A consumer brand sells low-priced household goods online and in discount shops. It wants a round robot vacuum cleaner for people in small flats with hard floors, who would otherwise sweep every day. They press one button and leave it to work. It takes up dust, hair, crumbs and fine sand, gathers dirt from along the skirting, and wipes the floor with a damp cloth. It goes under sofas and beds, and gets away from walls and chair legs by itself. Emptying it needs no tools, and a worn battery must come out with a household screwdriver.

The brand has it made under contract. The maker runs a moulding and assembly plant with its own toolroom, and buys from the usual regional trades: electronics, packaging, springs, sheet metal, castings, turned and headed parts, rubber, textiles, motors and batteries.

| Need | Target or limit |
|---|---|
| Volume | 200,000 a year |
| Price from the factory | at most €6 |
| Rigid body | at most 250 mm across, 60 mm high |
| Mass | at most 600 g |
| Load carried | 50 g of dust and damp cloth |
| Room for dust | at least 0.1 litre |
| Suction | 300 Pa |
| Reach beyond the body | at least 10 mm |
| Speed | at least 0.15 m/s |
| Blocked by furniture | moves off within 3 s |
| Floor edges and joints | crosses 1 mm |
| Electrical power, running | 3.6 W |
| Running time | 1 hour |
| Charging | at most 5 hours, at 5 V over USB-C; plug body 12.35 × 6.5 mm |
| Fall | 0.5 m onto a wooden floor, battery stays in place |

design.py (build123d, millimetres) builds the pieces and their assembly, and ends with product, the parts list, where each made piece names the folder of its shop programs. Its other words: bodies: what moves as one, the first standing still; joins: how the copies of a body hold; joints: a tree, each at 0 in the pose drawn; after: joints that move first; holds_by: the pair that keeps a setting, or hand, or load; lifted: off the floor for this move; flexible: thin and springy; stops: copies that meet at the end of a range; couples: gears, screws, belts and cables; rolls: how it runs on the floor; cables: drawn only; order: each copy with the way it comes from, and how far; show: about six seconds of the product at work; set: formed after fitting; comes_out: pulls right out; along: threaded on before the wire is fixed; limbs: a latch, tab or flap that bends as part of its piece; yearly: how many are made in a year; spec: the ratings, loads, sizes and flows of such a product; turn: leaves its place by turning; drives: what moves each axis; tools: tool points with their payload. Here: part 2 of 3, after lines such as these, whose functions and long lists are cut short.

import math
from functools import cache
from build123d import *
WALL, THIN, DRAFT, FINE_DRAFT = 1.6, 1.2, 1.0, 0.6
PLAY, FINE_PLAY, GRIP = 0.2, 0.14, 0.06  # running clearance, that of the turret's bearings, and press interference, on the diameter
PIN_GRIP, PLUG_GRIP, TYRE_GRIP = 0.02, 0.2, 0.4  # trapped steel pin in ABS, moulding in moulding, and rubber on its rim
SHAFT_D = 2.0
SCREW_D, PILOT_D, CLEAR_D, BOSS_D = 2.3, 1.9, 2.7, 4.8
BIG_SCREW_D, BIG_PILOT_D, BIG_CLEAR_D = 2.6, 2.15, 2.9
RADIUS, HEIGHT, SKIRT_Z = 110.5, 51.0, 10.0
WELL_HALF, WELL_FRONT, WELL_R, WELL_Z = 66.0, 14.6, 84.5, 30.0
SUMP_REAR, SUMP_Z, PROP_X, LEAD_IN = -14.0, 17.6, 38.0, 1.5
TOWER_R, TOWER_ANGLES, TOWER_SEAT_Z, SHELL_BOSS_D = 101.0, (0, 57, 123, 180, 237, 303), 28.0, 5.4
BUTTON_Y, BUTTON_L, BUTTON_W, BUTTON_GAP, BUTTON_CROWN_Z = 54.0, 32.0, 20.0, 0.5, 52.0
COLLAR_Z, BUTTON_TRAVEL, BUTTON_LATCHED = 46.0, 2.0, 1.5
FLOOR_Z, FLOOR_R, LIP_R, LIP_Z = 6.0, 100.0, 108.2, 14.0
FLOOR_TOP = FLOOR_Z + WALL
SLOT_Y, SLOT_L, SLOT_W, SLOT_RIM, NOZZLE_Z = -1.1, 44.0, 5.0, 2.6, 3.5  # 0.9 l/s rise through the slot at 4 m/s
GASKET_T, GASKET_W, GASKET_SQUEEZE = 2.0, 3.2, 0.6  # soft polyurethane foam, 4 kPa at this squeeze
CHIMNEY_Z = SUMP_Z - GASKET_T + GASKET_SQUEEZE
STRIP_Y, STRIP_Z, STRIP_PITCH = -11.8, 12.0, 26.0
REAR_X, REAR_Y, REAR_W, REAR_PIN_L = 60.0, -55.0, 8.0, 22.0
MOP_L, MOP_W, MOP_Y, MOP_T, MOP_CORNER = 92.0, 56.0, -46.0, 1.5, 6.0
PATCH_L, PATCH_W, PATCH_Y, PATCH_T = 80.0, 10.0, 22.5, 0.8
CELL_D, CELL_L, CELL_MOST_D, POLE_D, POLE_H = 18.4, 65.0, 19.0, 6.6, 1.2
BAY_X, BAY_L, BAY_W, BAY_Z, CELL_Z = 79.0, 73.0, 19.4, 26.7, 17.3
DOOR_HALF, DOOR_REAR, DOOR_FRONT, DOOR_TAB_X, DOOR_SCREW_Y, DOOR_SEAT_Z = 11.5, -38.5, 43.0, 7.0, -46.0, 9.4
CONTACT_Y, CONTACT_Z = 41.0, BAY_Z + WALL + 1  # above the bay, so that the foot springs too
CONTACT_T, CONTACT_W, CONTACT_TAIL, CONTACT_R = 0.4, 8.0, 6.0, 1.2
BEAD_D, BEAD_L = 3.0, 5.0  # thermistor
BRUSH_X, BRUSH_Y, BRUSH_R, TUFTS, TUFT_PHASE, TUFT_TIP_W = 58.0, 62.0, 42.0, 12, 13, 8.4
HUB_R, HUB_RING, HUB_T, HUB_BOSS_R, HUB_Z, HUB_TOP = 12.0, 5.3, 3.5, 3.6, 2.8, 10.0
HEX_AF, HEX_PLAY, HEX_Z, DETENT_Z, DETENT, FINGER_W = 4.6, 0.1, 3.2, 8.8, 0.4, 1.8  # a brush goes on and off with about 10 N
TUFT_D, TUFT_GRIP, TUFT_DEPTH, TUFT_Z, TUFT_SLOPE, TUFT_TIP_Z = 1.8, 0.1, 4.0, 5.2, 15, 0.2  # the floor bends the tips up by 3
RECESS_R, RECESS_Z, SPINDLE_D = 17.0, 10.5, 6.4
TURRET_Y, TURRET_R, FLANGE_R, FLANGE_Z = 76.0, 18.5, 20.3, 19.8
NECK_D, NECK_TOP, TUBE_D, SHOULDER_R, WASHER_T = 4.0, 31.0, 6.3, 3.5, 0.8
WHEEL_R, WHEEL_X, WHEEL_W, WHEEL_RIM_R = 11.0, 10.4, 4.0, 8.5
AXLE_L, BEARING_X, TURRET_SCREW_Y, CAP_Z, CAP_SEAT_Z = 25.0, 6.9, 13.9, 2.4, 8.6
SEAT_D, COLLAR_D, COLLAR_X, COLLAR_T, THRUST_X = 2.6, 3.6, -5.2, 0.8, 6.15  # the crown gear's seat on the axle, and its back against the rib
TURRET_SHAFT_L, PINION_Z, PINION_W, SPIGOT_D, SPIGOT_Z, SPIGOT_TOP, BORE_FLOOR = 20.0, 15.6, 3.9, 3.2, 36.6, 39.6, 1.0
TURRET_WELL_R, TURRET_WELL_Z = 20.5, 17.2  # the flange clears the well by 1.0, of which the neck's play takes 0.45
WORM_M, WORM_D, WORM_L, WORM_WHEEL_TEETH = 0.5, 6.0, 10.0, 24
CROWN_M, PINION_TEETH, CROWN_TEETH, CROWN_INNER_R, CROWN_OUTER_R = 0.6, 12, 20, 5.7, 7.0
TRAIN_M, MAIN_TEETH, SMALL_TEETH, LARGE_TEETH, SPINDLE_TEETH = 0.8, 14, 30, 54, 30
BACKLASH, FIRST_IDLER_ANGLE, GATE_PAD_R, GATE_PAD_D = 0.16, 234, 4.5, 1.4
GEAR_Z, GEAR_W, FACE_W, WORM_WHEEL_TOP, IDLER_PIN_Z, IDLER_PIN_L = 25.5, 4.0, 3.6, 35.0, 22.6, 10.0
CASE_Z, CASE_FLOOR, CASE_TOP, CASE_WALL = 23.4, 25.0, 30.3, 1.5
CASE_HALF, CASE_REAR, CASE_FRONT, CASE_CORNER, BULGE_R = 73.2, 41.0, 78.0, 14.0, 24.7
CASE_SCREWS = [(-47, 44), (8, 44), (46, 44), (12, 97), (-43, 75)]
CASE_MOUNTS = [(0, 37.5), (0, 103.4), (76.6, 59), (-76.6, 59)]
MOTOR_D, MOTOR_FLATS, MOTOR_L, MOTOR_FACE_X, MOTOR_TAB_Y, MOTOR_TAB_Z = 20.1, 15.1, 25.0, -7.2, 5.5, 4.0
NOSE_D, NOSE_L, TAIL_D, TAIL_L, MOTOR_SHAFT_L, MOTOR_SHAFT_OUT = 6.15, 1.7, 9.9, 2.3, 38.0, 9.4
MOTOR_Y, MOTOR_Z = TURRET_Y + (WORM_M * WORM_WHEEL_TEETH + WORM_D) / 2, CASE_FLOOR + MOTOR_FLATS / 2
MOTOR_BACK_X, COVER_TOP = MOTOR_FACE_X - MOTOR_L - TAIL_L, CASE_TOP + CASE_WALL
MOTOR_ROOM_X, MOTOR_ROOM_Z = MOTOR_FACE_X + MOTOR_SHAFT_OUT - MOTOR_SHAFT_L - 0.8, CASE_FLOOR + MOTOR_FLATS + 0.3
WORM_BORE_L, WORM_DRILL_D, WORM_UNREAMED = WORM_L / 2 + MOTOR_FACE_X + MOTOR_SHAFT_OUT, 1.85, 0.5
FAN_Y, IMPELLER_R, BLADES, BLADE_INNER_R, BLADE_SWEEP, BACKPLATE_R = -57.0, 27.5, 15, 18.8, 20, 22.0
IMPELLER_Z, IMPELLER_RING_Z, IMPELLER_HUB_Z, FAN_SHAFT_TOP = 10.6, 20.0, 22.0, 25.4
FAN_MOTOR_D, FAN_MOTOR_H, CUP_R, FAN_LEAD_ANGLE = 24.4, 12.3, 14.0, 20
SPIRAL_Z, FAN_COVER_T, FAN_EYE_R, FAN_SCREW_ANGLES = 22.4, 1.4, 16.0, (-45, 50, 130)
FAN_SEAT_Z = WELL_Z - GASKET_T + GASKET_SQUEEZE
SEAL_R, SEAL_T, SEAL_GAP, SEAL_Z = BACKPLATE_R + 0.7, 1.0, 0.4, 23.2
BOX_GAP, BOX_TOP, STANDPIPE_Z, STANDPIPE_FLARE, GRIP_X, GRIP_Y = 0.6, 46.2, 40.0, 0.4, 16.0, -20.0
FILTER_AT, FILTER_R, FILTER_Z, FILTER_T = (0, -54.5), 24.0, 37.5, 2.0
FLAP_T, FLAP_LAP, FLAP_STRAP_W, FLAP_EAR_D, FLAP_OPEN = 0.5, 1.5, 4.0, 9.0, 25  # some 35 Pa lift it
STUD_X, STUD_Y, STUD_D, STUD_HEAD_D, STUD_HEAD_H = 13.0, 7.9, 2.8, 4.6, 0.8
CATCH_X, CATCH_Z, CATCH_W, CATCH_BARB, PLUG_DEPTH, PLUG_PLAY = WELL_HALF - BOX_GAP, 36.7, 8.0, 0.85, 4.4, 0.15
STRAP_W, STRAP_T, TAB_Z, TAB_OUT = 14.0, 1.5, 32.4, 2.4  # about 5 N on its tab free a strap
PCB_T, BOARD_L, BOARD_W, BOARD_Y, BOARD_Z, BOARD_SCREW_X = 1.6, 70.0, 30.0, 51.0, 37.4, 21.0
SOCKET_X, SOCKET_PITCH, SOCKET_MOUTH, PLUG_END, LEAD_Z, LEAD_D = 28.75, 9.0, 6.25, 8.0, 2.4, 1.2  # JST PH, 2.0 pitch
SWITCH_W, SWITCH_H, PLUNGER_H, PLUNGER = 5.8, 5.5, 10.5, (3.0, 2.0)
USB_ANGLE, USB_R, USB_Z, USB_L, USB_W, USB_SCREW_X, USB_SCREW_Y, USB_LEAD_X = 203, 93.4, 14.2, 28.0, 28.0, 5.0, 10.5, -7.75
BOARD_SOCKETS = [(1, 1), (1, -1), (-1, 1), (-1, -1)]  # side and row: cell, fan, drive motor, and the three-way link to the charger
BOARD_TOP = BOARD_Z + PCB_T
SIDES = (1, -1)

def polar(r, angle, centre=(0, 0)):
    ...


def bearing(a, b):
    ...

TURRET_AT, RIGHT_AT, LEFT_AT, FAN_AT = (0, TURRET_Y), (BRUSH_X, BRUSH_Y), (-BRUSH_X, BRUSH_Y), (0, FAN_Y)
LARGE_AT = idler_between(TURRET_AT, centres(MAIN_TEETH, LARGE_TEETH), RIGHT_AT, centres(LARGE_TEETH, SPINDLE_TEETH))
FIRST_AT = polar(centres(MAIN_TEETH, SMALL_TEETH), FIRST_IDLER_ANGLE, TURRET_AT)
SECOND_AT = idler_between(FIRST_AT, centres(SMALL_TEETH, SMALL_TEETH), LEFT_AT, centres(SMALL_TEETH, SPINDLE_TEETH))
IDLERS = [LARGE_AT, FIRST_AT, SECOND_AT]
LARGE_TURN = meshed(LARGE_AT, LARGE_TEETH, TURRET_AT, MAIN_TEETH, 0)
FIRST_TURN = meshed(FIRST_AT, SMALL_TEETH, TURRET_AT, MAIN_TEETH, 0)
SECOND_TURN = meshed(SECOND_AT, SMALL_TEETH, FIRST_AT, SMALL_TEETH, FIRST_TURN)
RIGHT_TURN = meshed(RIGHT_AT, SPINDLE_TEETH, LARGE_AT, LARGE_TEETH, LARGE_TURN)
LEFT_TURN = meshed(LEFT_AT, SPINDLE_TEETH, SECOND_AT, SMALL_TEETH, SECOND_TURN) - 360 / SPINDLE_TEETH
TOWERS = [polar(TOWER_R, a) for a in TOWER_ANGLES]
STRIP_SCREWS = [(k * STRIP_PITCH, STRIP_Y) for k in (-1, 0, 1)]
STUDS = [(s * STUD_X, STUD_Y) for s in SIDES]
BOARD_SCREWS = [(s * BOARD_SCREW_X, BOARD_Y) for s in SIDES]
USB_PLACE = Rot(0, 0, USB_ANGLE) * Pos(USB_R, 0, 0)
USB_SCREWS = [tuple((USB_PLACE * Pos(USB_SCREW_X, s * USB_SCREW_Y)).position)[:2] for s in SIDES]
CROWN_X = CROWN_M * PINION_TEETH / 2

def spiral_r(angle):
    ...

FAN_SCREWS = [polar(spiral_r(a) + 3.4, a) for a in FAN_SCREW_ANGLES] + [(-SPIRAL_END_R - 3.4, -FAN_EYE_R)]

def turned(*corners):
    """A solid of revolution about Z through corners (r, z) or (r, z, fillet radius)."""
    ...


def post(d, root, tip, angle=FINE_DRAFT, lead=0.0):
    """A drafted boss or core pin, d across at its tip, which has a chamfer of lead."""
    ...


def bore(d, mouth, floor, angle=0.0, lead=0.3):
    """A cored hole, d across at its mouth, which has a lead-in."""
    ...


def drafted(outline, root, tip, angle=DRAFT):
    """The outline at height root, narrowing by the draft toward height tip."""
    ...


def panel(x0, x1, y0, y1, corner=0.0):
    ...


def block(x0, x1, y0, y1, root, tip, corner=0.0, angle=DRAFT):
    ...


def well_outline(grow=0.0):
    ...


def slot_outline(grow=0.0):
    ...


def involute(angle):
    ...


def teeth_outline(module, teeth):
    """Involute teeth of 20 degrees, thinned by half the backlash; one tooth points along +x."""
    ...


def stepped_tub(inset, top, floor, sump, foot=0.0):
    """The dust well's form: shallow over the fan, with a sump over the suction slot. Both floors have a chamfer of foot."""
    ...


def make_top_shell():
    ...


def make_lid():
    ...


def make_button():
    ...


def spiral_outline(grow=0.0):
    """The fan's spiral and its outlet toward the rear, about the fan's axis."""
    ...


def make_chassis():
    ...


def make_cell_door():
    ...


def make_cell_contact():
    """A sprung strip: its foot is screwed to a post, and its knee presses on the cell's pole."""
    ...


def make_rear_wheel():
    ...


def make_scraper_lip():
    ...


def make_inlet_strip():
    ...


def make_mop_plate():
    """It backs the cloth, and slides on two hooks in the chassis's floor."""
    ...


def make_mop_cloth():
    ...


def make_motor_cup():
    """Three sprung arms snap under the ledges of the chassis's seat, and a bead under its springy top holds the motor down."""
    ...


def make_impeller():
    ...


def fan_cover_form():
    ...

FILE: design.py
@cache
def make_fan_cover():
    grille = FAN_SEAT_Z - FAN_COVER_T
    with BuildPart() as cover:
        add(fan_cover_form())
        add(turned((0, SPIRAL_Z), (IMPELLER_R - 0.3, SPIRAL_Z), (FAN_EYE_R + 4.7, grille), (0, grille)), mode=Mode.SUBTRACT)
        with BuildSketch(Plane.XY.offset(grille)):  # inlet grille
            Circle(FAN_EYE_R)
            Circle(FAN_EYE_R / 2 + 0.6, mode=Mode.SUBTRACT)
            Circle(FAN_EYE_R / 2 - 0.6)
            with PolarLocations(FAN_EYE_R / 2, 6):
                Rectangle(FAN_EYE_R + 1, THIN, mode=Mode.SUBTRACT)
            Circle(2.5, mode=Mode.SUBTRACT)
        extrude(amount=FAN_COVER_T, mode=Mode.SUBTRACT)
        inner, outer = SEAL_R - SEAL_GAP, SEAL_R + SEAL_T + SEAL_GAP  # labyrinth: two necks straddle the impeller's collar, so that little air runs back over it
        add(turned((inner - SEAL_T, IMPELLER_RING_Z + 0.4), (inner, IMPELLER_RING_Z + 0.4), (inner + 0.08, SPIRAL_Z + 4.2), (inner - SEAL_T - 0.1, SPIRAL_Z + 5)))
        add(turned((outer, IMPELLER_RING_Z + THIN + 0.6), (outer + SEAL_T, IMPELLER_RING_Z + THIN + 0.6), (outer + SEAL_T + 0.05, SPIRAL_Z + 2.2), (outer - 0.04, SPIRAL_Z + 3)))
        with BuildSketch(Plane.XY.offset(SPIRAL_Z)):  # lip that locates it in the spiral
            add(spiral_outline(-0.2))
            add(spiral_outline(-1.2), mode=Mode.SUBTRACT)
        extrude(amount=-1, dir=(0, 0, 1))
        with Locations(Rot(0, 0, FAN_LEAD_ANGLE) * Pos(spiral_r(FAN_LEAD_ANGLE) + 0.55, 0)):  # tongue that shuts the slot above the leads
            add(block(-0.75, 0.75, -1.7, 1.7, SPIRAL_Z, FLOOR_TOP + 2.2))
        with Locations(*FAN_SCREWS):
            Hole(CLEAR_D / 2, HEIGHT)
    return cover.part


# Dust box

def standpipe_bore():
    return drafted(slot_outline(STANDPIPE_FLARE), SUMP_Z, STANDPIPE_Z, FINE_DRAFT)


def box_room():
    return stepped_tub(BOX_GAP + THIN, BOX_TOP, WELL_Z + THIN, SUMP_Z + THIN, LEAD_IN - 0.6 * THIN)


def stud_head():
    """The head of one of the flap's studs, as the hot punch leaves it."""
    seat = STANDPIPE_Z + FLAP_T
    return turned((0, seat), (STUD_HEAD_D / 2, seat), (STUD_HEAD_D / 2, seat + STUD_HEAD_H, 0.5), (0, seat + STUD_HEAD_H))


@cache
def make_dust_box():
    floor, sump, ring_top = WELL_Z + THIN, SUMP_Z + 1, FILTER_Z + FILTER_T + 0.5
    with BuildPart() as box:
        add(stepped_tub(BOX_GAP, BOX_TOP, WELL_Z, SUMP_Z, LEAD_IN))
        add(box_room(), mode=Mode.SUBTRACT)
        add(drafted(slot_outline(STANDPIPE_FLARE + THIN), sump, STANDPIPE_Z, FINE_DRAFT))  # standpipe, whose mouth is the flap's seat
        with Locations(*STUDS):  # ribs that carry the flap's ears, and studs that are staked over them
            add(block(-0.7, 0.7, SLOT_Y + SLOT_W / 2 + 1 - STUD_Y, WELL_FRONT - BOX_GAP - 0.7 - STUD_Y, sump, STANDPIPE_Z, angle=FINE_DRAFT))
            add(block(-STUD_HEAD_D / 2 - 0.5, STUD_HEAD_D / 2 + 0.5, -0.7, 0.7, sump, STANDPIPE_Z, angle=FINE_DRAFT))
            add(post(STUD_D, sump, STANDPIPE_Z + FLAP_T))
            add(stud_head())
        add(standpipe_bore(), mode=Mode.SUBTRACT)
        with Locations(FAN_AT):
            add(post(2 * FAN_EYE_R, WELL_Z, floor), mode=Mode.SUBTRACT)
        with Locations(FILTER_AT):  # outlet: a ring that holds the filter above the dirt, and ribs that carry it
            add(turned((FILTER_R - 0.8, floor), (FILTER_R + THIN, floor), (FILTER_R + 1.1, ring_top), (FILTER_R + 0.3, ring_top), (FILTER_R + 0.03, FILTER_Z + FILTER_T), (FILTER_R, FILTER_Z), (FILTER_R - 0.7, FILTER_Z)))
            with PolarLocations(0, 3, angular_range=180):
                add(block(-FILTER_R, FILTER_R, -0.6, 0.6, WELL_Z, FILTER_Z, angle=FINE_DRAFT))
        with BuildSketch(Plane.XZ.offset(-GRIP_Y)):  # barbs, by which the box hangs in the cover's straps
            Polygon((CATCH_X - 0.6, CATCH_Z), (CATCH_X + CATCH_BARB, CATCH_Z), (CATCH_X + CATCH_BARB, CATCH_Z + 0.4), (CATCH_X - 0.6, CATCH_Z + 3.4), align=None)
            mirror(about=Plane.YZ)
        extrude(amount=CATCH_W / 2, both=True)
    return box.part


@cache
def make_inlet_flap():
    """The air lifts it off the standpipe; its straps lay it back when the fan stops, and dirt presses it shut."""
    with BuildPart() as flap:
        with BuildSketch():
            add(slot_outline(FLAP_LAP))
            with Locations(*STUDS):
                Rectangle(FLAP_STRAP_W, STUD_Y - SLOT_Y, align=(Align.CENTER, Align.MAX))
                RectangleRounded(FLAP_EAR_D, FLAP_EAR_D, 1)
                Circle((STUD_D + PLAY) / 2, mode=Mode.SUBTRACT)
        extrude(amount=FLAP_T)
    return flap.part


def grip_wells(w):
    return [block(s * GRIP_X - 10 - w, s * GRIP_X + 10 + w, GRIP_Y - 8 - w, GRIP_Y + 8 + w, BOX_TOP + THIN, BOX_TOP - 6 - w, corner=5 + w, angle=3) for s in SIDES]


def strap_back():
    """The side of a strap that faces the box, from the brim down to the end of the thumb tab."""
    x = CATCH_X + 0.15
    return [(x - 0.1, BOX_TOP), (x + 0.03, CATCH_Z - 2.2), (x + TAB_OUT, TAB_Z)]


@cache
def make_dust_cover():
    plug, (root, knee, tip) = -BOX_GAP - THIN - PLUG_PLAY, strap_back()
    with BuildPart() as strap:  # it snaps over the box's barb; a thumb under the tab frees it and peels the cover off
        with BuildSketch(Plane.XZ):
            Polygon((CATCH_X - 1, BOX_TOP + THIN), (CATCH_X - 1, BOX_TOP), root, knee, tip, (tip[0] + 0.9, tip[1] + 1.1), (knee[0] + STRAP_T, knee[1] + 0.7), (knee[0] + STRAP_T - 0.03, BOX_TOP + THIN), align=None)
        extrude(amount=STRAP_W / 2, both=True)
        add(block(CATCH_X, CATCH_X + 2, -CATCH_W / 2 - 0.4, CATCH_W / 2 + 0.4, CATCH_Z - 0.1, BOX_TOP - 1, angle=0), mode=Mode.SUBTRACT)
    with BuildPart() as cover:
        add(drafted(well_outline(-BOX_GAP), BOX_TOP, BOX_TOP + THIN))
        add(drafted(well_outline(plug), BOX_TOP, BOX_TOP - PLUG_DEPTH))  # rim that slips into the box; the lid and the suction press the brim tight
        chamfer(cover.edges().group_by(Axis.Z)[0], 0.3)
        add(drafted(well_outline(plug - WALL), BOX_TOP - PLUG_DEPTH, BOX_TOP), mode=Mode.SUBTRACT)
        with Locations((0, GRIP_Y)), PolarLocations(0, 2):
            add(strap.part)
        add(grip_wells(THIN))  # finger wells to lift the box by
        add(grip_wells(0), mode=Mode.SUBTRACT)
    return cover.part


@cache
def make_filter():
    with BuildPart() as pad:
        with BuildSketch():
            Circle(FILTER_R + 0.3)
        extrude(amount=FILTER_T)
    return pad.part


@cache
def make_inlet_gasket():
    with BuildPart() as gasket:
        with BuildSketch():
            add(slot_outline(GASKET_W))
            add(slot_outline(), mode=Mode.SUBTRACT)
        extrude(amount=GASKET_T)
    return gasket.part


@cache
def make_fan_gasket():
    with BuildPart() as gasket:
        with BuildSketch():
            Circle(FAN_EYE_R + 4.5)
            Circle(FAN_EYE_R + 0.5, mode=Mode.SUBTRACT)
        extrude(amount=GASKET_T)
    return gasket.part


# Gear case and gears; all bearings and teeth run in grease

def case_outline(grow=0.0):
    with BuildSketch() as outline:
        add(panel(-CASE_HALF - grow, CASE_HALF + grow, CASE_REAR - grow, CASE_FRONT + grow, CASE_CORNER + grow))
        add(panel(MOTOR_ROOM_X - CASE_WALL - 0.3 - grow, LARGE_AT[0] + 3, CASE_REAR + 5, LARGE_AT[1] + BULGE_R + grow, 3))
        add(panel(LARGE_AT[0], RADIUS, CASE_FRONT + grow, RADIUS), mode=Mode.SUBTRACT)
        with Locations(LARGE_AT):
            Circle(BULGE_R + grow)
    return outline.sketch


def motor_section(grow=0.0):
    with BuildSketch() as outline:
        Circle(MOTOR_D / 2 + grow)
        Rectangle(MOTOR_D + 2, MOTOR_FLATS, mode=Mode.INTERSECT)
    return outline.sketch


@cache
def make_gear_case():
    with BuildPart() as case:
        add(drafted(case_outline(), CASE_Z, CASE_TOP))
        add(drafted(case_outline(-CASE_WALL), CASE_TOP, CASE_FLOOR), mode=Mode.SUBTRACT)
        with BuildSketch(Plane.XY.offset(CASE_Z)):  # mounting ears
            for at in CASE_MOUNTS:
                with Locations(Pos(at) * Rot(0, 0, bearing(at, (0, at[1] if at[0] else BRUSH_Y))) * Pos(2.5, 0)):
                    SlotCenterToCenter(5, 6.4)
        extrude(amount=CASE_FLOOR - CASE_Z)
        with Locations(TURRET_AT):  # pilot ring over the chassis's turret well, and the tube in which the turret's neck swivels
            ring = TURRET_WELL_R + WALL + 0.15
            add(turned((ring - 0.05, CASE_Z), (ring + 1.3, CASE_Z), (ring + 1.2, TURRET_WELL_Z - 0.5), (ring + 0.4, TURRET_WELL_Z - 0.5), (ring + 0.05, TURRET_WELL_Z)))
            add(post(TUBE_D, CASE_FLOOR, NECK_TOP, lead=0.2))
            add(bore(NECK_D + FINE_PLAY + 2 * (NECK_TOP - CASE_Z) * math.tan(math.radians(FINE_DRAFT)), CASE_Z, NECK_TOP, FINE_DRAFT), mode=Mode.SUBTRACT)
        with Locations(*IDLERS):  # seats of the idlers' pins
            add(post(BOSS_D, CASE_Z, IDLER_PIN_Z - 0.9))
            add(post(BOSS_D, CASE_FLOOR, GEAR_Z))
            add(bore(SHAFT_D - PIN_GRIP, GEAR_Z, IDLER_PIN_Z), mode=Mode.SUBTRACT)
        with Locations(RIGHT_AT, LEFT_AT):  # bearings of the brush spindles
            add(post(SPINDLE_D + 3, CASE_FLOOR, GEAR_Z))
            add(bore(SPINDLE_D + PLAY, GEAR_Z, CASE_Z), mode=Mode.SUBTRACT)
        with Locations(*CASE_SCREWS):
            add(post(BOSS_D, CASE_FLOOR, CASE_TOP))
            add(bore(PILOT_D, CASE_TOP, CASE_Z, FINE_DRAFT), mode=Mode.SUBTRACT)
        with Locations(*CASE_MOUNTS):
            Hole(CLEAR_D / 2, HEIGHT)
        with Locations((MOTOR_FACE_X, MOTOR_Y)):  # the motor's two saddles, the stop behind it, and the fork for its nose
            add([block(x - 0.6, x + 0.6, -MOTOR_D / 2 - 1.6, MOTOR_D / 2 + 4, CASE_FLOOR, CASE_TOP) for x in (-13, -18)])
            add(block(-MOTOR_L - 1.35, -MOTOR_L - 0.15, -MOTOR_D / 2 + 2, MOTOR_D / 2 + 4, CASE_FLOOR, CASE_TOP))
            add(block(0, 1.4, -4.8, 9, CASE_FLOOR, MOTOR_Z))
        motor_face = Plane((MOTOR_FACE_X, MOTOR_Y, MOTOR_Z), x_dir=(0, 1, 0), z_dir=(1, 0, 0))
        extrude(motor_face * motor_section(0.05), amount=-MOTOR_L, mode=Mode.SUBTRACT)
        with BuildSketch(motor_face):
            Circle(NOSE_D / 2 + 0.03)
        extrude(amount=2, mode=Mode.SUBTRACT)
        with BuildSketch(motor_face.offset(-MOTOR_L)):
            Circle(TAIL_D / 2 + PLAY)
        extrude(amount=-2, mode=Mode.SUBTRACT)
    return case.part

def motor_hump(w):
    top = MOTOR_ROOM_Z + w
    with BuildSketch() as outline:
        add(panel(MOTOR_ROOM_X - w, WORM_L / 2 + 2.4 + w, MOTOR_Y - MOTOR_D / 2 - 0.4 - w, MOTOR_Y + MOTOR_D / 2 + 0.4 + w, 1 + w))
        with Locations(TURRET_AT):
            Circle(7.2 + w)
    return drafted(outline.sketch, CASE_TOP, top, FINE_DRAFT)


def gear_cover_form():
    return drafted(case_outline(-0.1), CASE_TOP, COVER_TOP) + motor_hump(CASE_WALL)


@cache
def make_gear_cover():
    gear_top, ceiling = GEAR_Z + GEAR_W + 0.3, MOTOR_ROOM_Z
    with BuildPart() as cover:
        add(gear_cover_form())
        add(motor_hump(0), mode=Mode.SUBTRACT)
        with Locations(TURRET_AT):  # bearing of the main gear's spigot
            add(post(SPIGOT_D + 2.6, ceiling, SPIGOT_Z + 0.3))
            add(bore(SPIGOT_D + FINE_PLAY, SPIGOT_Z + 0.3, ceiling), mode=Mode.SUBTRACT)
        with Locations((MOTOR_FACE_X, MOTOR_Y)):  # rib against the motor's face, and two crush ribs on its can
            add(block(0, THIN, -4, 7, ceiling, MOTOR_Z + NOSE_D / 2 + 0.03))
            add([block(x - 0.45, x + 0.45, -5.5, 5.5, ceiling, CASE_FLOOR + MOTOR_FLATS, angle=30) for x in (-7, -18)])
        with Locations(*[(MOTOR_ROOM_X - 0.8, MOTOR_Y + s * MOTOR_TAB_Y) for s in SIDES]):  # ways for the motor's leads
            add(block(-2, 2, -1.6, 1.6, CASE_TOP - 1, MOTOR_Z + MOTOR_TAB_Z + 1.5), mode=Mode.SUBTRACT)
        with Locations((MOTOR_FACE_X - MOTOR_L / 2, MOTOR_Y)):  # slots that bare the motor's can to the air
            with GridLocations(5.5, 0, 4, 1):
                add(block(-1.6, 1.6, -5.5, 5.5, ceiling - 0.1, ceiling + CASE_WALL + 0.1, corner=1), mode=Mode.SUBTRACT)
        with Locations(*IDLERS):  # blind seats that trap the idlers' pins
            add(post(BOSS_D, COVER_TOP, COVER_TOP + 2.2))
            add(post(BOSS_D, CASE_TOP, gear_top))
            add(bore(SHAFT_D + 0.05, gear_top, IDLER_PIN_Z + IDLER_PIN_L + 0.4), mode=Mode.SUBTRACT)
        with Locations(RIGHT_AT, LEFT_AT):
            add(post(SPINDLE_D + 3, CASE_TOP, gear_top))
            add(bore(SPINDLE_D + PLAY, gear_top, COVER_TOP), mode=Mode.SUBTRACT)
        with Locations(*BOARD_SCREWS):  # the board's posts, and rests under its switch and ends
            add(post(BOSS_D, COVER_TOP, BOARD_Z))
            add(bore(PILOT_D, BOARD_Z, CASE_TOP, FINE_DRAFT), mode=Mode.SUBTRACT)
        with Locations(*[(x, BOARD_Y + y) for x, y in ((0, -4), (0, 12), (-32, 0), (32, 0))]):
            add(post(2.4, COVER_TOP, BOARD_Z, DRAFT))
        with Locations(*CASE_SCREWS):
            Hole(CLEAR_D / 2, HEIGHT)
    return cover.part


@cache
def make_worm():
    """One start, right-handed; half the backlash comes off its thread, and half off the wheel. The motor's shaft stops on the floor of its bore."""
    lead, tip, root = math.pi * WORM_M, WORM_D / 2 + WORM_M, WORM_D / 2 - 1.25 * WORM_M
    half = lambda r: (lead + BACKLASH) / 4 + (r - WORM_D / 2) * math.tan(math.radians(20))
    with BuildPart() as turn:
        with BuildLine() as path:
            Helix(lead, lead, WORM_D / 2)
        with BuildSketch(Plane.XZ):
            Polygon((root, -half(root)), (tip + 0.1, -half(tip + 0.1)), (tip + 0.1, half(tip + 0.1)), (root, half(root)), align=None)
        sweep(path=path.line, is_frenet=True)
    with BuildPart() as worm:
        Cylinder(tip, WORM_L, rotation=(0, 0, 90))
        add(bore(SHAFT_D, WORM_L / 2, WORM_L / 2 - WORM_BORE_L + WORM_UNREAMED, lead=0.2), mode=Mode.SUBTRACT)
        add(post(WORM_DRILL_D, WORM_L / 2, WORM_L / 2 - WORM_BORE_L, 0), mode=Mode.SUBTRACT)
        for k in range(-4, 4):
            with Locations((0, 0, k * lead)):
                add(turn.part, mode=Mode.SUBTRACT)
    return worm.part


@cache
def make_main_gear():
    """The worm wheel, with the brushes' pinion under it, which is a bell over the turret's bearing. The shaft stops on the floor of its bore."""
    step, roof, tip = GEAR_Z + GEAR_W + 0.5, NECK_TOP + 0.3, TRAIN_M * (MAIN_TEETH / 2 + 1)
    with BuildPart() as gear:
        add(drafted(teeth_outline(TRAIN_M, MAIN_TEETH), GEAR_Z, step, 0))
        add(turned((tip - 2 * TRAIN_M, GEAR_Z), (tip + 0.2, GEAR_Z), (tip + 0.2, GEAR_Z + 1)), mode=Mode.SUBTRACT)  # lead-in that turns the idlers into mesh
        add(drafted(teeth_outline(WORM_M, WORM_WHEEL_TEETH), step, WORM_WHEEL_TOP, 0))
        add(turned((2.3, WORM_WHEEL_TOP), (2.35, roof + THIN), (3.95, roof + THIN), (4.0, WORM_WHEEL_TOP)), mode=Mode.SUBTRACT)
        add(turned((0, WORM_WHEEL_TOP), (2.3, WORM_WHEEL_TOP), (2.25, SPIGOT_Z), (0, SPIGOT_Z)))
        add(post(SPIGOT_D, SPIGOT_Z, SPIGOT_TOP, 0, lead=0.3))
        add(post(TUBE_D + 0.6, GEAR_Z, roof), mode=Mode.SUBTRACT)
        add(bore(SHAFT_D - GRIP, roof, PINION_Z + TURRET_SHAFT_L), mode=Mode.SUBTRACT)
    return gear.part


def webbed_gear(teeth, hub_r):
    """A toothed rim and a hub, with a thin web in the middle."""
    rim_r, depth = TRAIN_M * (teeth / 2 - 1.25) - 1.6, (FACE_W - 1.4) / 2
    with BuildPart() as gear:
        extrude(teeth_outline(TRAIN_M, teeth), amount=FACE_W, dir=(0, 0, 1))
        for face, floor in ((0, depth), (FACE_W, FACE_W - depth)):
            add(turned((hub_r, face), (hub_r + 0.2, floor), (rim_r - 0.2, floor), (rim_r, face)), mode=Mode.SUBTRACT)
        add(turned((0, FACE_W), (hub_r, FACE_W), (hub_r - 0.1, GEAR_W), (0, GEAR_W)))
    return gear.part


def idler(teeth):
    with BuildPart() as gear:
        add(webbed_gear(teeth, 2.6))
        add(bore(SHAFT_D + PLAY, 0, GEAR_W), mode=Mode.SUBTRACT)
        with Locations((GATE_PAD_R, 0)):  # pad for the gate, clear of the hub's thrust face
            add(post(GATE_PAD_D, FACE_W / 2, GEAR_W, 3))
    return gear.part


@cache
def make_small_idler():
    return idler(SMALL_TEETH)


@cache
def make_large_idler():
    return idler(LARGE_TEETH)


def hexagon(across_flats):
    with BuildSketch() as outline:
        RegularPolygon(across_flats / 2, 6, major_radius=False)
    return outline.sketch


def detent_groove():
    """The groove round the spindle's hexagon; its flanks, like the hub's beads, slope by 1 in 2."""
    root, outside = HEX_AF / 2 - DETENT - 0.05, 0.6 * HEX_AF
    return turned((outside, DETENT_Z - 2 * (outside - root)), (outside, HUB_TOP), (root + 0.5, HUB_TOP), (root, HUB_TOP - 1), (root, DETENT_Z))


@cache
def make_brush_spindle():
    top = COVER_TOP + 0.6
    with BuildPart() as spindle:
        with Locations((0, 0, GEAR_Z)):
            add(webbed_gear(SPINDLE_TEETH, SPINDLE_D / 2 + 1))
        add(post(SPINDLE_D, GEAR_Z + GEAR_W, top, 0, lead=0.3))
        add(post(SPINDLE_D - 0.3, GEAR_Z, HUB_TOP, 0.55))
        add(drafted(hexagon(HEX_AF), HUB_TOP, HEX_Z, 0))
        chamfer(spindle.edges().group_by(Axis.Z)[0], 0.4)
        add(detent_groove(), mode=Mode.SUBTRACT)
        add(post(3.0, top, HUB_TOP + 2), mode=Mode.SUBTRACT)
        add(post(1.6, HUB_TOP + 2, HEX_Z), mode=Mode.SUBTRACT)
    return spindle.part


def tuft_place(k):
    """Where tuft k leaves the hub's rim: x points along it."""
    return Rot(0, 0, TUFT_PHASE - RIGHT_TURN + 360 * k / TUFTS) * Pos(HUB_R, 0, TUFT_Z) * Rot(0, TUFT_SLOPE, 0)


def ring_corner(back, up):
    """A point (r, z) of the hub's ring, measured back along a tuft from the rim, and square to it."""
    return polar(up, 90 - TUFT_SLOPE, polar(-back, -TUFT_SLOPE, (HUB_R, TUFT_Z)))


@cache
def brush_hub_moulding():
    """A ring thick enough for the tufts, and a socket with two spring fingers."""
    floor, flat, crest, half = HUB_Z + THIN, (HEX_AF + HEX_PLAY) / 2, HEX_AF / 2 - DETENT, HUB_T / 2
    ramp = 2 * (flat + 0.1 - crest)
    with BuildPart() as hub:
        add(turned((0, HUB_Z), (HUB_BOSS_R + 2.1, HUB_Z, 0.8), ring_corner(HUB_RING - 1, -half), ring_corner(0, -half), ring_corner(0, half), (*ring_corner(HUB_RING, half), 0.5),
                   ring_corner(HUB_RING, -1), (HUB_BOSS_R + 1.6, floor), (HUB_BOSS_R + 0.07, floor), (HUB_BOSS_R, HUB_TOP), (0, HUB_TOP)))
        add(drafted(hexagon(HEX_AF + HEX_PLAY), HUB_TOP, HUB_Z, 0), mode=Mode.SUBTRACT)
        chamfer(hub.faces().sort_by(Axis.Z)[-1].inner_wires()[0].edges(), 0.2)
        with BuildSketch(Plane.YZ):  # the fingers' beads
            Polygon((flat + 0.1, DETENT_Z - ramp), (crest, DETENT_Z), (flat + 0.1, DETENT_Z + ramp), align=None)
            mirror(about=Plane.YZ)
        extrude(amount=FINGER_W / 2 + 0.2, both=True)
        add([block(s * (FINGER_W / 2 - 0.05), s * (FINGER_W / 2 + 1.1), -HUB_BOSS_R - 0.5, HUB_BOSS_R + 0.5, HUB_TOP, floor, angle=FINE_DRAFT) for s in SIDES], mode=Mode.SUBTRACT)  # slits beside them
    return hub.part


@cache
def make_brush_hub():
    point = TUFT_D / 2 / math.tan(math.radians(59))
    with BuildPart() as hub:
        add(brush_hub_moulding())
        with Locations(*[tuft_place(k) * Rot(0, 90, 0) for k in range(TUFTS)]):  # drilled holes, into which the tufts are stapled
            add(turned((0, 1), (TUFT_D / 2, 1), (TUFT_D / 2, -TUFT_DEPTH), (0, -TUFT_DEPTH - point)), mode=Mode.SUBTRACT)
    return hub.part


# Turret

def turret_wheel_slots(root, tip):
    return [block(s * (WHEEL_X - WHEEL_W / 2 - 0.5), s * (WHEEL_X + WHEEL_W / 2 + 0.5), -WHEEL_R + 0.6, WHEEL_R - 0.6, root, tip, corner=1) for s in SIDES]


def axle_ribs(root, tip):
    return [block(s * BEARING_X - 0.8, s * BEARING_X + 0.8, -16.2, 16.2, root, tip, angle=FINE_DRAFT) for s in SIDES]


@cache
def make_turret_body():
    """Its neck swivels in the gear case's tube, which takes the tilt of the wheels' pull; the flange touches nothing."""
    top, washer_z = FLANGE_Z + 1.4, CASE_Z - WASHER_T
    with BuildPart() as body:
        add(turned((0, FLANGE_Z), (TURRET_R - 1.4, FLANGE_Z), (TURRET_R - 1.3, WHEEL_R), (TURRET_R - 0.1, WHEEL_R), (TURRET_R, FLANGE_Z), (FLANGE_R, FLANGE_Z), (FLANGE_R, top), (SHOULDER_R + 0.1, top),
                   (SHOULDER_R, washer_z), (0, washer_z)))
        add(post(NECK_D, washer_z, NECK_TOP + 0.1, lead=0.2))
        add(axle_ribs(FLANGE_Z, WHEEL_R))
        add([block(-1.9, 1.9, s * (TURRET_SCREW_Y + 1.3), s * (TURRET_R - 0.8), FLANGE_Z, WHEEL_R, angle=FINE_DRAFT) for s in SIDES])  # webs from the bosses to the wall
        with Locations(*[(0, s * TURRET_SCREW_Y) for s in SIDES]):  # screw bosses, whose tips locate the cap
            add(post(BOSS_D, FLANGE_Z, CAP_SEAT_Z + 1.4, lead=0.3))
            add(bore(PILOT_D, CAP_SEAT_Z + 1.4, FLANGE_Z, FINE_DRAFT), mode=Mode.SUBTRACT)
        add(turret_wheel_slots(FLANGE_Z, top), mode=Mode.SUBTRACT)
        add(bore(SHAFT_D + FINE_PLAY, FLANGE_Z, NECK_TOP + 0.1), mode=Mode.SUBTRACT)
        with Locations((0, 0, WHEEL_R)):
            Cylinder((SHAFT_D + FINE_PLAY) / 2, AXLE_L, rotation=(0, 90, 0), mode=Mode.SUBTRACT)
    return body.part


def turret_cap_form(w=0.0):
    """The cap's outside, or a bowl that lies w inside it."""
    return turned((0, CAP_Z + w), (9 - 0.15 * w, CAP_Z + w), (TURRET_R - 0.2 - w, FLOOR_Z - 0.6 + 0.75 * w, 0 if w else 1), (TURRET_R - 0.1 - w, WHEEL_R), (0, WHEEL_R))


@cache
def make_turret_cap():
    screws = [(0, s * TURRET_SCREW_Y) for s in SIDES]
    with BuildPart() as cap:
        add(axle_ribs(CAP_Z, WHEEL_R))
        with Locations(*screws):
            add(post(7.4, CAP_Z, WHEEL_R))
        add(turret_cap_form(THIN / 3), mode=Mode.INTERSECT)
        add(turret_cap_form() - turret_cap_form(THIN))
        with Locations(*screws):
            add(post(4.9, CAP_Z, CAP_SEAT_Z), mode=Mode.SUBTRACT)
            add(post(BOSS_D + PLAY, WHEEL_R, CAP_SEAT_Z + 1.4), mode=Mode.SUBTRACT)
            Hole(CLEAR_D / 2, HEIGHT)
        add(turret_wheel_slots(FLOOR_Z + 1, CAP_Z), mode=Mode.SUBTRACT)
        with Locations((0, 0, WHEEL_R)):
            Cylinder((SHAFT_D + FINE_PLAY) / 2, AXLE_L, rotation=(0, 90, 0), mode=Mode.SUBTRACT)
    return cap.part


def rod(length):
    with BuildPart() as shaft:
        with BuildSketch():
            Circle(SHAFT_D / 2)
        extrude(amount=length)
        chamfer(shaft.edges().filter_by(GeomType.CIRCLE), 0.2)
    return shaft.part


@cache
def make_turret_shaft():
    return rod(TURRET_SHAFT_L)


def axle_profile():
    """The crown gear passes clear over a wheel's knurl, onto a thicker seat and against a collar."""
    r, seat, collar, stop, end = SHAFT_D / 2, SEAT_D / 2, COLLAR_D / 2, AXLE_L / 2 + COLLAR_X, AXLE_L / 2 + THRUST_X - 0.5
    return [(0, 0), (r - 0.2, 0), (r, 0.2), (r, stop - COLLAR_T), (collar, stop - COLLAR_T), (collar, stop), (seat, stop), (seat, end - 0.6), (r, end), (r, AXLE_L - 0.2), (r - 0.2, AXLE_L), (0, AXLE_L)]


@cache
def make_axle():
    return turned(*axle_profile())


@cache
def make_pinion():
    with BuildPart() as pinion:
        extrude(teeth_outline(CROWN_M, PINION_TEETH), amount=PINION_W, dir=(0, 0, 1))
        add(post(SHAFT_D + 2, 0, -BORE_FLOOR, lead=0.3))
        add(bore(SHAFT_D - GRIP, PINION_W, 0), mode=Mode.SUBTRACT)  # blind: the shaft's end is the stop
    return pinion.part


def crown_tooth_section(r, root, tip):
    """At each radius a crown tooth is the rack that rolls on the pinion there."""
    rolling = r * PINION_TEETH / CROWN_TEETH
    angle = math.acos(CROWN_X * math.cos(math.radians(20)) / rolling)
    thick = math.pi * r / CROWN_TEETH - 2 * rolling * (involute(math.radians(20)) - involute(angle)) - BACKLASH / 2
    half = lambda z: thick / 2 - (z - CROWN_X + rolling) * math.tan(angle)
    with BuildSketch(Plane.YZ.offset(r)) as section:
        Polygon((-half(root), root), (half(root), root), (half(tip), tip), (-half(tip), tip), align=None)
    return section.sketch


@cache
def make_crown_gear():
    """Its pitch plane is z = 0. It is in full mesh with its back on the turret's rib, where the teeth's thrust holds it."""
    root, tip, hole = -1.25 * CROWN_M, 0.7 * CROWN_M, (SEAT_D - GRIP) / 2
    back, front = CROWN_X - THRUST_X, CROWN_X - COLLAR_X
    with BuildPart() as tooth:
        loft([crown_tooth_section(r, root - 0.05, tip) for r in (CROWN_INNER_R, CROWN_OUTER_R)], ruled=True)
    with BuildPart() as crown:
        add(turned((hole, back), (3, back), (3, back + 0.2), (CROWN_OUTER_R + 0.15, back + 0.2), (CROWN_OUTER_R + 0.15, root), (2.5, root), (2.35, front), (hole + 0.15, front), (hole, front - 0.4)))
        with PolarLocations(0, CROWN_TEETH, start_angle=180 / CROWN_TEETH):
            add(tooth.part)
    return crown.part


@cache
def make_drive_wheel():
    half, stop = WHEEL_W / 2, AXLE_L / 2 - WHEEL_X
    with BuildPart() as wheel:
        side = [(2.55, 0.7), (WHEEL_RIM_R - 1.35, 0.7), (WHEEL_RIM_R - 1.3, half), (WHEEL_RIM_R, half), (WHEEL_RIM_R, 0.8), (WHEEL_RIM_R + 0.4, 0.45)]
        add(turned((0, stop + BORE_FLOOR), (2.45, stop + BORE_FLOOR, 1), *side, *[(r, -z) for r, z in reversed(side)], (2.5, -half), (0, -half)))
        add(bore(SHAFT_D - GRIP, -half, stop), mode=Mode.SUBTRACT)  # blind: the axle's end is the stop
    return wheel.part


@cache
def make_tyre():
    half, seat = WHEEL_W / 2, WHEEL_RIM_R - TYRE_GRIP / 2
    with BuildPart() as tyre:
        side = [(seat + 0.4, 0.45), (seat, 0.8), (seat, half), (WHEEL_R, half, 0.9)]
        add(turned(*side, *[(c[0], -c[1], *c[2:]) for c in reversed(side)]))
    return tyre.part


# Boards

def bare_board(length, width, holes):
    with BuildPart() as board:
        with BuildSketch():
            RectangleRounded(length, width, 2)
            with Locations(*holes):
                Circle(CLEAR_D / 2, mode=Mode.SUBTRACT)
        extrude(amount=PCB_T)
    return board.part


@cache
def make_main_board():
    return bare_board(BOARD_L, BOARD_W, [(s * BOARD_SCREW_X, 0) for s in SIDES])


@cache
def make_charge_board():
    return bare_board(USB_L, USB_W, [(USB_SCREW_X, s * USB_SCREW_Y) for s in SIDES])


# Bought parts

def tapping_screw(d, length):
    with BuildPart() as screw:
        add(turned((0, -length), (0.1 * d, -length), (d / 2, -length + 0.8 * d), (d / 2, 0), (0.95 * d, 0), (0.95 * d, 0.48 * d), (0.63 * d, 0.83 * d), (0, 0.83 * d)))
        with PolarLocations(0, 2, angular_range=180):  # cross recess
            add(block(-0.5 * d, 0.5 * d, -0.12 * d, 0.12 * d, 0.83 * d, 0.3 * d, angle=0), mode=Mode.SUBTRACT)
    return screw.part


@cache
def make_screw():
    return tapping_screw(SCREW_D, 8)


@cache
def make_short_screw():
    return tapping_screw(SCREW_D, 6)


@cache
def make_shell_screw():
    return tapping_screw(BIG_SCREW_D, 10)


@cache
def make_idler_pin():
    return rod(IDLER_PIN_L)


@cache
def make_wheel_pin():
    return rod(REAR_PIN_L)


@cache
def make_thrust_washer():
    return turned((2.15, 0), (4.5, 0), (4.5, WASHER_T), (2.15, WASHER_T))


@cache
def make_cell():
    r = CELL_D / 2
    return turned((0, 0), (r - 0.4, 0), (r, 0.5), (r, CELL_L - POLE_H - 0.5), (r - 0.4, CELL_L - POLE_H), (POLE_D / 2, CELL_L - POLE_H), (POLE_D / 2, CELL_L), (0, CELL_L))


@cache
def make_drive_motor():
    with BuildPart() as motor:
        extrude(motor_section(), amount=-MOTOR_L, dir=(0, 0, 1))
        add(post(NOSE_D, 0, NOSE_L, 0))
        add(post(TAIL_D, -MOTOR_L, -MOTOR_L - TAIL_L, 0))
        with Locations(*[(s * MOTOR_TAB_Y, MOTOR_TAB_Z, -MOTOR_L - TAIL_L / 2) for s in SIDES]):  # solder tags
            Box(1.6, 0.4, TAIL_L)
        add(post(SHAFT_D + 0.06, NOSE_L, -MOTOR_L - TAIL_L, 0), mode=Mode.SUBTRACT)
    return motor.part


@cache
def make_drive_motor_shaft():
    r, knurl, tip, tail = SHAFT_D / 2, (SHAFT_D + GRIP) / 2, MOTOR_SHAFT_OUT, MOTOR_SHAFT_OUT - MOTOR_SHAFT_L
    return turned((0, tail), (r, tail), (r, 3), (knurl, 3), (knurl, tip - 0.9), (r - 0.2, tip), (0, tip))


@cache
def make_fan_motor():
    with BuildPart() as motor:
        add(turned((0, 0), (FAN_MOTOR_D / 2, 0), (FAN_MOTOR_D / 2, FAN_MOTOR_H, 0.6), (3.1, FAN_MOTOR_H), (3.1, FAN_MOTOR_H + 1.5), (0, FAN_MOTOR_H + 1.5)))
        with Locations(*[(FAN_MOTOR_D / 2, s * 0.75, 0.9) for s in SIDES]):  # solder tags
            Box(2.4, 1, 0.4)
        add(post(SHAFT_D + 0.06, FAN_MOTOR_H + 1.5, 1, 0), mode=Mode.SUBTRACT)
    return motor.part


@cache
def make_fan_motor_shaft():
    r, knurl, hub, top = SHAFT_D / 2, (SHAFT_D + GRIP) / 2, IMPELLER_HUB_Z - FLOOR_TOP + 0.5, FAN_SHAFT_TOP - FLOOR_TOP
    return turned((0, 1.05), (r, 1.05), (r, hub), (knurl, hub), (knurl, top - 0.2), (r - 0.2, top), (0, top))


@cache
def make_tuft():
    """A bundle of nylon filament, folded into its hole round a staple."""
    slope, run, drop, strands = math.radians(TUFT_SLOPE), BRUSH_R - HUB_R, TUFT_Z - TUFT_TIP_Z, 7
    length, bend = run * math.cos(slope) + drop * math.sin(slope), run * math.sin(slope) - drop * math.cos(slope)
    with BuildPart() as tuft:
        for part in (0.01, 0.33, 0.67, 1):
            with BuildSketch(Plane.YZ.offset(part * length)):
                with Locations((0, bend * part**2 * (3 - part) / 2)):
                    Rectangle(1.2 + (TUFT_TIP_W - 1.2) * part, 1.2 - 0.2 * part)
        loft()
        with BuildSketch():
            for k in range(1, strands):
                y = TUFT_TIP_W * (k / strands - 0.5)
                Polygon((0.4 * length, 0.49 * y), (length + 0.1, y - 0.09), (length + 0.1, y + 0.09), align=None)
        extrude(amount=bend + 1, both=True, mode=Mode.SUBTRACT)
        with BuildSketch(Plane.YZ.offset(-TUFT_DEPTH)):
            Circle((TUFT_D + TUFT_GRIP) / 2)
        extrude(amount=TUFT_DEPTH + 0.6)
    return tuft.part


@cache
def make_switch():
    with BuildPart() as switch:
        add(block(-SWITCH_W / 2, SWITCH_W / 2, -SWITCH_W / 2, SWITCH_W / 2, 0, SWITCH_H, angle=0))
        with Locations((0, 0, SWITCH_H)):
            Box(PLUNGER[0] + 0.1, PLUNGER[1] + 0.1, 2 * (BUTTON_TRAVEL + 2.5), mode=Mode.SUBTRACT)
    return switch.part


@cache
def make_switch_plunger():
    return block(-PLUNGER[0] / 2, PLUNGER[0] / 2, -PLUNGER[1] / 2, PLUNGER[1] / 2, SWITCH_H - 2.5, PLUNGER_H, angle=0)


def ph_socket(ways):
    """JST PH, side entry: the origin lies in the middle of its row of pins, and its mouth faces +x."""
    with BuildPart() as socket:
        add(block(-1.35, SOCKET_MOUTH, -ways - 0.95, ways + 0.95, 0, 4.8, angle=0))
        add(block(1.2, SOCKET_MOUTH, -ways - 0.35, ways + 0.35, 0.6, 4.2, angle=0), mode=Mode.SUBTRACT)
        add(block(2.2, SOCKET_MOUTH, -0.6, 0.6, 4.2, 4.8, angle=0), mode=Mode.SUBTRACT)  # keyway
    return socket.part


def ph_plug(ways):
    with BuildPart() as plug:
        add(block(1.2, SOCKET_MOUTH, -ways - 0.37, ways + 0.37, 0.58, 4.22, angle=0))
        add(block(SOCKET_MOUTH, PLUG_END, -ways - 0.9, ways + 0.9, 0.3, 4.7, angle=0))
        add(block(2.6, SOCKET_MOUTH, -0.5, 0.5, 4.2, 4.7, angle=0))  # key
    return plug.part


@cache
def make_socket():
    return ph_socket(2)


@cache
def make_plug():
    return ph_plug(2)


@cache
def make_link_socket():
    return ph_socket(3)


@cache
def make_link_plug():
    return ph_plug(3)


@cache
def make_usb_socket():
    """USB Type-C receptacle: a mouth of 8.34 x 2.56, facing +x."""
    with BuildPart() as socket:
        with BuildSketch(Plane.YZ):
            SlotOverall(8.94, 3.2)
        extrude(amount=-6.8)
        with BuildSketch(Plane.YZ):
            SlotOverall(8.34, 2.56)
            Rectangle(6.69, 0.7, mode=Mode.SUBTRACT)
        extrude(amount=-6.2, mode=Mode.SUBTRACT)
    return socket.part


@cache
def make_thermistor():
    return turned((0, 0), (BEAD_D / 2, 0), (BEAD_D / 2, BEAD_L, 1.2), (0, BEAD_L))


@cache
def make_patch():
    return drafted(panel(-PATCH_L / 2, PATCH_L / 2, -PATCH_W / 2, PATCH_W / 2, 2), 0, PATCH_T, 0)


# Places
ALONG_X = Location(Plane(origin=(0, 0, 0), x_dir=(0, 1, 0), z_dir=(1, 0, 0)))
FROM_BELOW = Rot(180, 0, 0)
MOTOR_PLACE = Pos(MOTOR_FACE_X, MOTOR_Y, MOTOR_Z) * ALONG_X
FAN_MOTOR_PLACE = Pos(0, FAN_Y, FLOOR_TOP) * Rot(0, 0, FAN_LEAD_ANGLE)
AXLE_PLACE = Pos(0, TURRET_Y, WHEEL_R)
BRUSH_PLACES = [Pos(RIGHT_AT) * Rot(0, 0, RIGHT_TURN), Pos(LEFT_AT) * Rot(0, 0, LEFT_TURN)]
CONTACT_PLACES = [Pos(BAY_X, s * CONTACT_Y, CONTACT_Z) * Rot(0, 0, -90 * s) for s in SIDES]
SOCKET_PLACES = [Pos(s * SOCKET_X, BOARD_Y + k * SOCKET_PITCH, BOARD_TOP) * Rot(0, 0, 90 - 90 * s) for s, k in BOARD_SOCKETS]
SOCKET_PLACES += [USB_PLACE * Pos(USB_LEAD_X, -s * SOCKET_PITCH / 2, USB_Z + PCB_T) * Rot(0, 0, 180) for s in SIDES]  # to the main board, thermistor
LEAD_PLACES, LINK_PLACES = SOCKET_PLACES[:3] + SOCKET_PLACES[5:], SOCKET_PLACES[3:5]
USB_MOUTH_X, BEAD_Z = USB_L / 2 + 1.2, CELL_Z + (CELL_D + BEAD_D) / 2


def lead(colour, start, out, *way, end, into):
    """A 26 AWG wire that leaves start along out, passes the points of way, and enters end along into."""
    points = [Vector(p) for p in (start, *way, end)]
    headings = [Vector(out), *((c - b).normalized() + (b - a).normalized() for a, b, c in zip(points, points[1:], points[2:])), Vector(into)]
    return {"d": LEAD_D, "finish": f"{colour} plastic", "through": [["body", list(p), list(h.normalized())] for p, h in zip(points, headings)]}


def plug_pin(socket, side):
    return (SOCKET_PLACES[socket] * Pos(PLUG_END, side, LEAD_Z)).position


def at_fan(x, side):
    return (FAN_MOTOR_PLACE * Pos(x, 0.75 * side, 0.9)).position


def named(piece, first, last=None):
    return [f"{piece}-{k}" for k in range(first, (last or first) + 1)]


def moulded(folder, material, finish):
    return {"folder": folder, "material": material, "finish": finish}


if __name__ == "__main__":
    assembly = Compound(children=[
        Pos() * make_chassis(),  # Chassis-1
        Pos() * make_top_shell(),  # Top shell-1
        Pos() * make_lid(),  # Lid-1
        Pos(0, BUTTON_Y) * make_button(),  # Button-1
        *[Pos(*at, TOWER_SEAT_Z) * FROM_BELOW * make_shell_screw() for at in TOWERS],  # Shell screw
        Pos() * make_gear_case(),  # Gear case-1
        Pos() * make_gear_cover(),  # Gear cover-1
        MOTOR_PLACE * make_drive_motor(),  # Drive motor-1
        MOTOR_PLACE * make_drive_motor_shaft(),  # Drive motor shaft-1
        Pos(0, MOTOR_Y, MOTOR_Z) * ALONG_X * Rot(0, 0, 180) * FROM_BELOW * make_worm(),  # Worm-1
        Pos(TURRET_AT) * make_main_gear(),  # Main gear-1
        Pos(*TURRET_AT, PINION_Z) * make_turret_shaft(),  # Turret shaft-1
        Pos(*TURRET_AT, PINION_Z) * make_pinion(),  # Pinion-1
        *[Pos(*at, IDLER_PIN_Z) * make_idler_pin() for at in IDLERS],  # Idler pin
        Pos(*LARGE_AT, GEAR_Z) * Rot(0, 0, LARGE_TURN) * make_large_idler(),  # Large idler-1
        Pos(*FIRST_AT, GEAR_Z) * Rot(0, 0, FIRST_TURN) * make_small_idler(),  # Small idler-1
        Pos(*SECOND_AT, GEAR_Z) * Rot(0, 0, SECOND_TURN) * make_small_idler(),  # Small idler-2
        *[place * make_brush_spindle() for place in BRUSH_PLACES],  # Brush spindle
        *[place * make_brush_hub() for place in BRUSH_PLACES],  # Brush hub
        *[place * tuft_place(k) * make_tuft() for place in BRUSH_PLACES for k in range(TUFTS)],  # Tuft
        Pos(TURRET_AT) * make_turret_body(),  # Turret body-1
        Pos(TURRET_AT) * make_turret_cap(),  # Turret cap-1
        Pos(*TURRET_AT, CASE_Z - WASHER_T) * make_thrust_washer(),  # Thrust washer-1
        AXLE_PLACE * Pos(-AXLE_L / 2, 0, 0) * ALONG_X * make_axle(),  # Axle-1
        AXLE_PLACE * Pos(CROWN_X, 0, 0) * Rot(0, -90, 0) * make_crown_gear(),  # Crown gear-1
        *[AXLE_PLACE * Pos(s * WHEEL_X, 0, 0) * Rot(0, 90 * s, 0) * make_drive_wheel() for s in SIDES],  # Drive wheel
        *[AXLE_PLACE * Pos(s * WHEEL_X, 0, 0) * ALONG_X * make_tyre() for s in SIDES],  # Tyre
        *[Pos(s * REAR_X, REAR_Y, WHEEL_R) * ALONG_X * make_rear_wheel() for s in SIDES],  # Rear wheel
        *[Pos(s * REAR_X - REAR_PIN_L / 2, REAR_Y, WHEEL_R) * ALONG_X * make_wheel_pin() for s in SIDES],  # Wheel pin
        FAN_MOTOR_PLACE * make_fan_motor(),  # Fan motor-1
        FAN_MOTOR_PLACE * make_fan_motor_shaft(),  # Fan motor shaft-1
        Pos(FAN_AT) * Rot(0, 0, FAN_LEAD_ANGLE) * make_motor_cup(),  # Motor cup-1
        Pos(FAN_AT) * make_impeller(),  # Impeller-1
        Pos(FAN_AT) * make_fan_cover(),  # Fan cover-1
        Pos(*FAN_AT, FAN_SEAT_Z) * make_fan_gasket(),  # Fan gasket-1
        Pos(0, 0, CHIMNEY_Z) * make_inlet_gasket(),  # Inlet gasket-1
        Pos() * make_scraper_lip(),  # Scraper lip-1
        Pos() * make_inlet_strip(),  # Inlet strip-1
        Pos() * make_dust_box(),  # Dust box-1
        Pos() * make_dust_cover(),  # Dust cover-1
        Pos(*FILTER_AT, FILTER_Z) * make_filter(),  # Filter-1

        Pos(0, 0, STANDPIPE_Z) * make_inlet_flap(),  # Inlet flap-1
        Pos(BAY_X, -CELL_L / 2, CELL_Z) * Rot(-90, 0, 0) * make_cell(),  # Cell-1
        *[place * make_cell_contact() for place in CONTACT_PLACES],  # Cell contact
        Pos(BAY_X, 0, BEAD_Z) * Rot(90, 0, 0) * make_thermistor(),  # Thermistor-1
        Pos(BAY_X, 0) * make_cell_door(),  # Cell door-1
        Pos(0, BOARD_Y, BOARD_Z) * make_main_board(),  # Main board-1
        Pos(0, BUTTON_Y, BOARD_TOP) * make_switch(),  # Switch-1
        Pos(0, BUTTON_Y, BOARD_TOP) * make_switch_plunger(),  # Switch plunger-1
        USB_PLACE * Pos(0, 0, USB_Z) * make_charge_board(),  # Charge board-1
        USB_PLACE * Pos(USB_MOUTH_X, 0, USB_Z + PCB_T + 1.6) * make_usb_socket(),  # USB socket-1
        *[place * make_socket() for place in LEAD_PLACES],  # Lead socket
        *[place * make_plug() for place in LEAD_PLACES],  # Lead plug
        *[place * make_link_socket() for place in LINK_PLACES],  # Link socket
        *[place * make_link_plug() for place in LINK_PLACES],  # Link plug
        Pos(0, MOP_Y) * make_mop_plate(),  # Mop plate-1
        *[Pos(0, MOP_Y + s * PATCH_Y, MOP_T + PATCH_T) * make_patch() for s in SIDES],  # Hook patch
        *[Pos(0, MOP_Y + s * PATCH_Y, MOP_T) * make_patch() for s in SIDES],  # Loop patch
        Pos(0, MOP_Y) * make_mop_cloth(),  # Mop cloth-1
        *[Pos(0, TURRET_Y + s * TURRET_SCREW_Y, CAP_SEAT_Z) * FROM_BELOW * make_screw() for s in SIDES],  # Screw
        *[Pos(*at, COVER_TOP) * make_screw() for at in CASE_SCREWS],  # Screw
        *[Pos(*at, CASE_FLOOR) * make_screw() for at in CASE_MOUNTS],  # Screw
        *[Pos(x, y + FAN_Y, SPIRAL_Z + FAN_COVER_T) * make_screw() for x, y in FAN_SCREWS],  # Screw
        *[Pos(*at, USB_Z + PCB_T) * make_screw() for at in USB_SCREWS],  # Screw
        Pos(BAY_X, DOOR_SCREW_Y, DOOR_SEAT_Z - THIN) * FROM_BELOW * make_screw(),  # Screw
        *[Pos(*at, BOARD_TOP) * make_screw() for at in BOARD_SCREWS],  # Screw
        *[Pos(*at, STRIP_Z + 1.4) * make_short_screw() for at in STRIP_SCREWS],  # Short screw
        *[place * Pos(0, 0, CONTACT_T) * make_short_screw() for place in CONTACT_PLACES],  # Short screw
    ])

UP, DOWN, RIGHT, LEFT = [0, 0, 1], [0, 0, -1], [1, 0, 0], [-1, 0, 0]
GREY, BLACK, WHITE = "#4b4b4d plastic", "#1c1c1e plastic", "#ecebe4 plastic"
DRIVE_MOTOR, FAN_MOTOR = "DC motor 130, 3.7 V 0.5 A 1.9 W, 7500 rpm, 1.1 mN m, knurled shaft", "flat DC motor 300, 3.7 V 0.45 A 1.7 W, 9000 rpm, 0.9 mN m, knurled shaft"
SWITCH, HOOK_AND_LOOP = "latching push switch 5.8 x 5.8 with return spring, 30 V 0.1 A", "low-profile hook-and-loop fastener 10 x 80"
PLUG_HEIGHT, TAG_Z, SOLDER_Z = BOARD_TOP + LEAD_Z, MOTOR_Z + MOTOR_TAB_Z, CONTACT_Z + CONTACT_T + LEAD_D / 2
SOLDER_Y = CONTACT_Y + CONTACT_TAIL - 1.6
MAIN_SOCKETS, CHARGE_SOCKETS = [*named("Lead socket", 1, 3), "Link socket-1"], ["Link socket-2", "Lead socket-4"]
FLAP_ROOT_Y = SLOT_Y + SLOT_W / 2 + FLAP_LAP + 0.5

product = {
    "name": "Round mini sweeping robot",
    "yearly": 200000,
    "pieces": {
        "Chassis": moulded("chassis", "ABS", BLACK),
        "Top shell": moulded("top_shell", "ABS", GREY),
        "Lid": moulded("lid", "ABS", GREY),
        "Button": moulded("button", "ABS", BLACK),
        "Gear case": moulded("gear_case", "ABS", BLACK),
        "Gear cover": moulded("gear_cover", "ABS", BLACK),
        "Worm": {"folder": "worm", "material": "brass C360", "finish": "brass"},
        "Main gear": moulded("main_gear", "acetal (POM)", WHITE),
        "Pinion": moulded("pinion", "PA6", WHITE),
        "Crown gear": moulded("crown_gear", "acetal (POM)", WHITE),
        "Large idler": moulded("large_idler", "PA6", WHITE),
        "Small idler": moulded("small_idler", "PA6", WHITE),
        "Brush spindle": moulded("brush_spindle", "acetal (POM)", WHITE),
        "Brush hub": moulded("brush_hub", "PP", BLACK),
        "Turret body": moulded("turret_body", "acetal (POM)", BLACK),
        "Turret cap": moulded("turret_cap", "ABS", BLACK),
        "Turret shaft": {"folder": "turret_shaft", "material": "cold-heading steel C10C", "finish": "nickel steel"},
        "Axle": {"folder": "axle", "material": "cold-heading steel C10C", "finish": "nickel steel"},
        "Drive wheel": moulded("drive_wheel", "PP", BLACK),
        "Tyre": moulded("tyre", "TPE", "grey rubber"),
        "Rear wheel": moulded("rear_wheel", "PP", BLACK),
        "Motor cup": moulded("motor_cup", "PP", WHITE),
        "Impeller": moulded("impeller", "PP", "#d9dbe2 plastic"),
        "Fan cover": moulded("fan_cover", "ABS", BLACK),
        "Scraper lip": moulded("scraper_lip", "TPE", "white rubber"),
        "Inlet strip": moulded("inlet_strip", "ABS", BLACK),
        "Dust box": {**moulded("dust_box", "ABS", "clear"), "set": True},
        "Dust cover": moulded("dust_cover", "ABS", "clear"),
        "Mop plate": moulded("mop_plate", "ABS", BLACK),
        "Cell door": moulded("cell_door", "ABS", BLACK),
        "Fan gasket": {"folder": "fan_gasket", "material": "foam", "finish": "black foam"},
        "Inlet gasket": {"folder": "inlet_gasket", "material": "foam", "finish": "black foam"},
        "Inlet flap": {"folder": "inlet_flap", "material": "silicone", "finish": "white rubber"},
        "Filter": {"folder": "filter", "material": "felt", "finish": "white felt"},
        "Mop cloth": {"folder": "mop_cloth", "material": "fabric", "finish": "light grey fabric"},
        "Cell contact": {"folder": "cell_contact", "material": "phosphor bronze", "finish": "nickel", "flexible": True},
        "Main board": {"folder": "main_board", "material": "FR4", "finish": "yellow plastic"},
        "Charge board": {"folder": "charge_board", "material": "FR4", "finish": "green plastic"},
        "Drive motor": {"bought": DRIVE_MOTOR, "material": "steel", "finish": "zinc steel", "grams": 16},
        "Drive motor shaft": {"bought": DRIVE_MOTOR, "material": "steel", "finish": "steel", "grams": 0.8},
        "Fan motor": {"bought": FAN_MOTOR, "material": "steel", "finish": "zinc steel", "grams": 21},
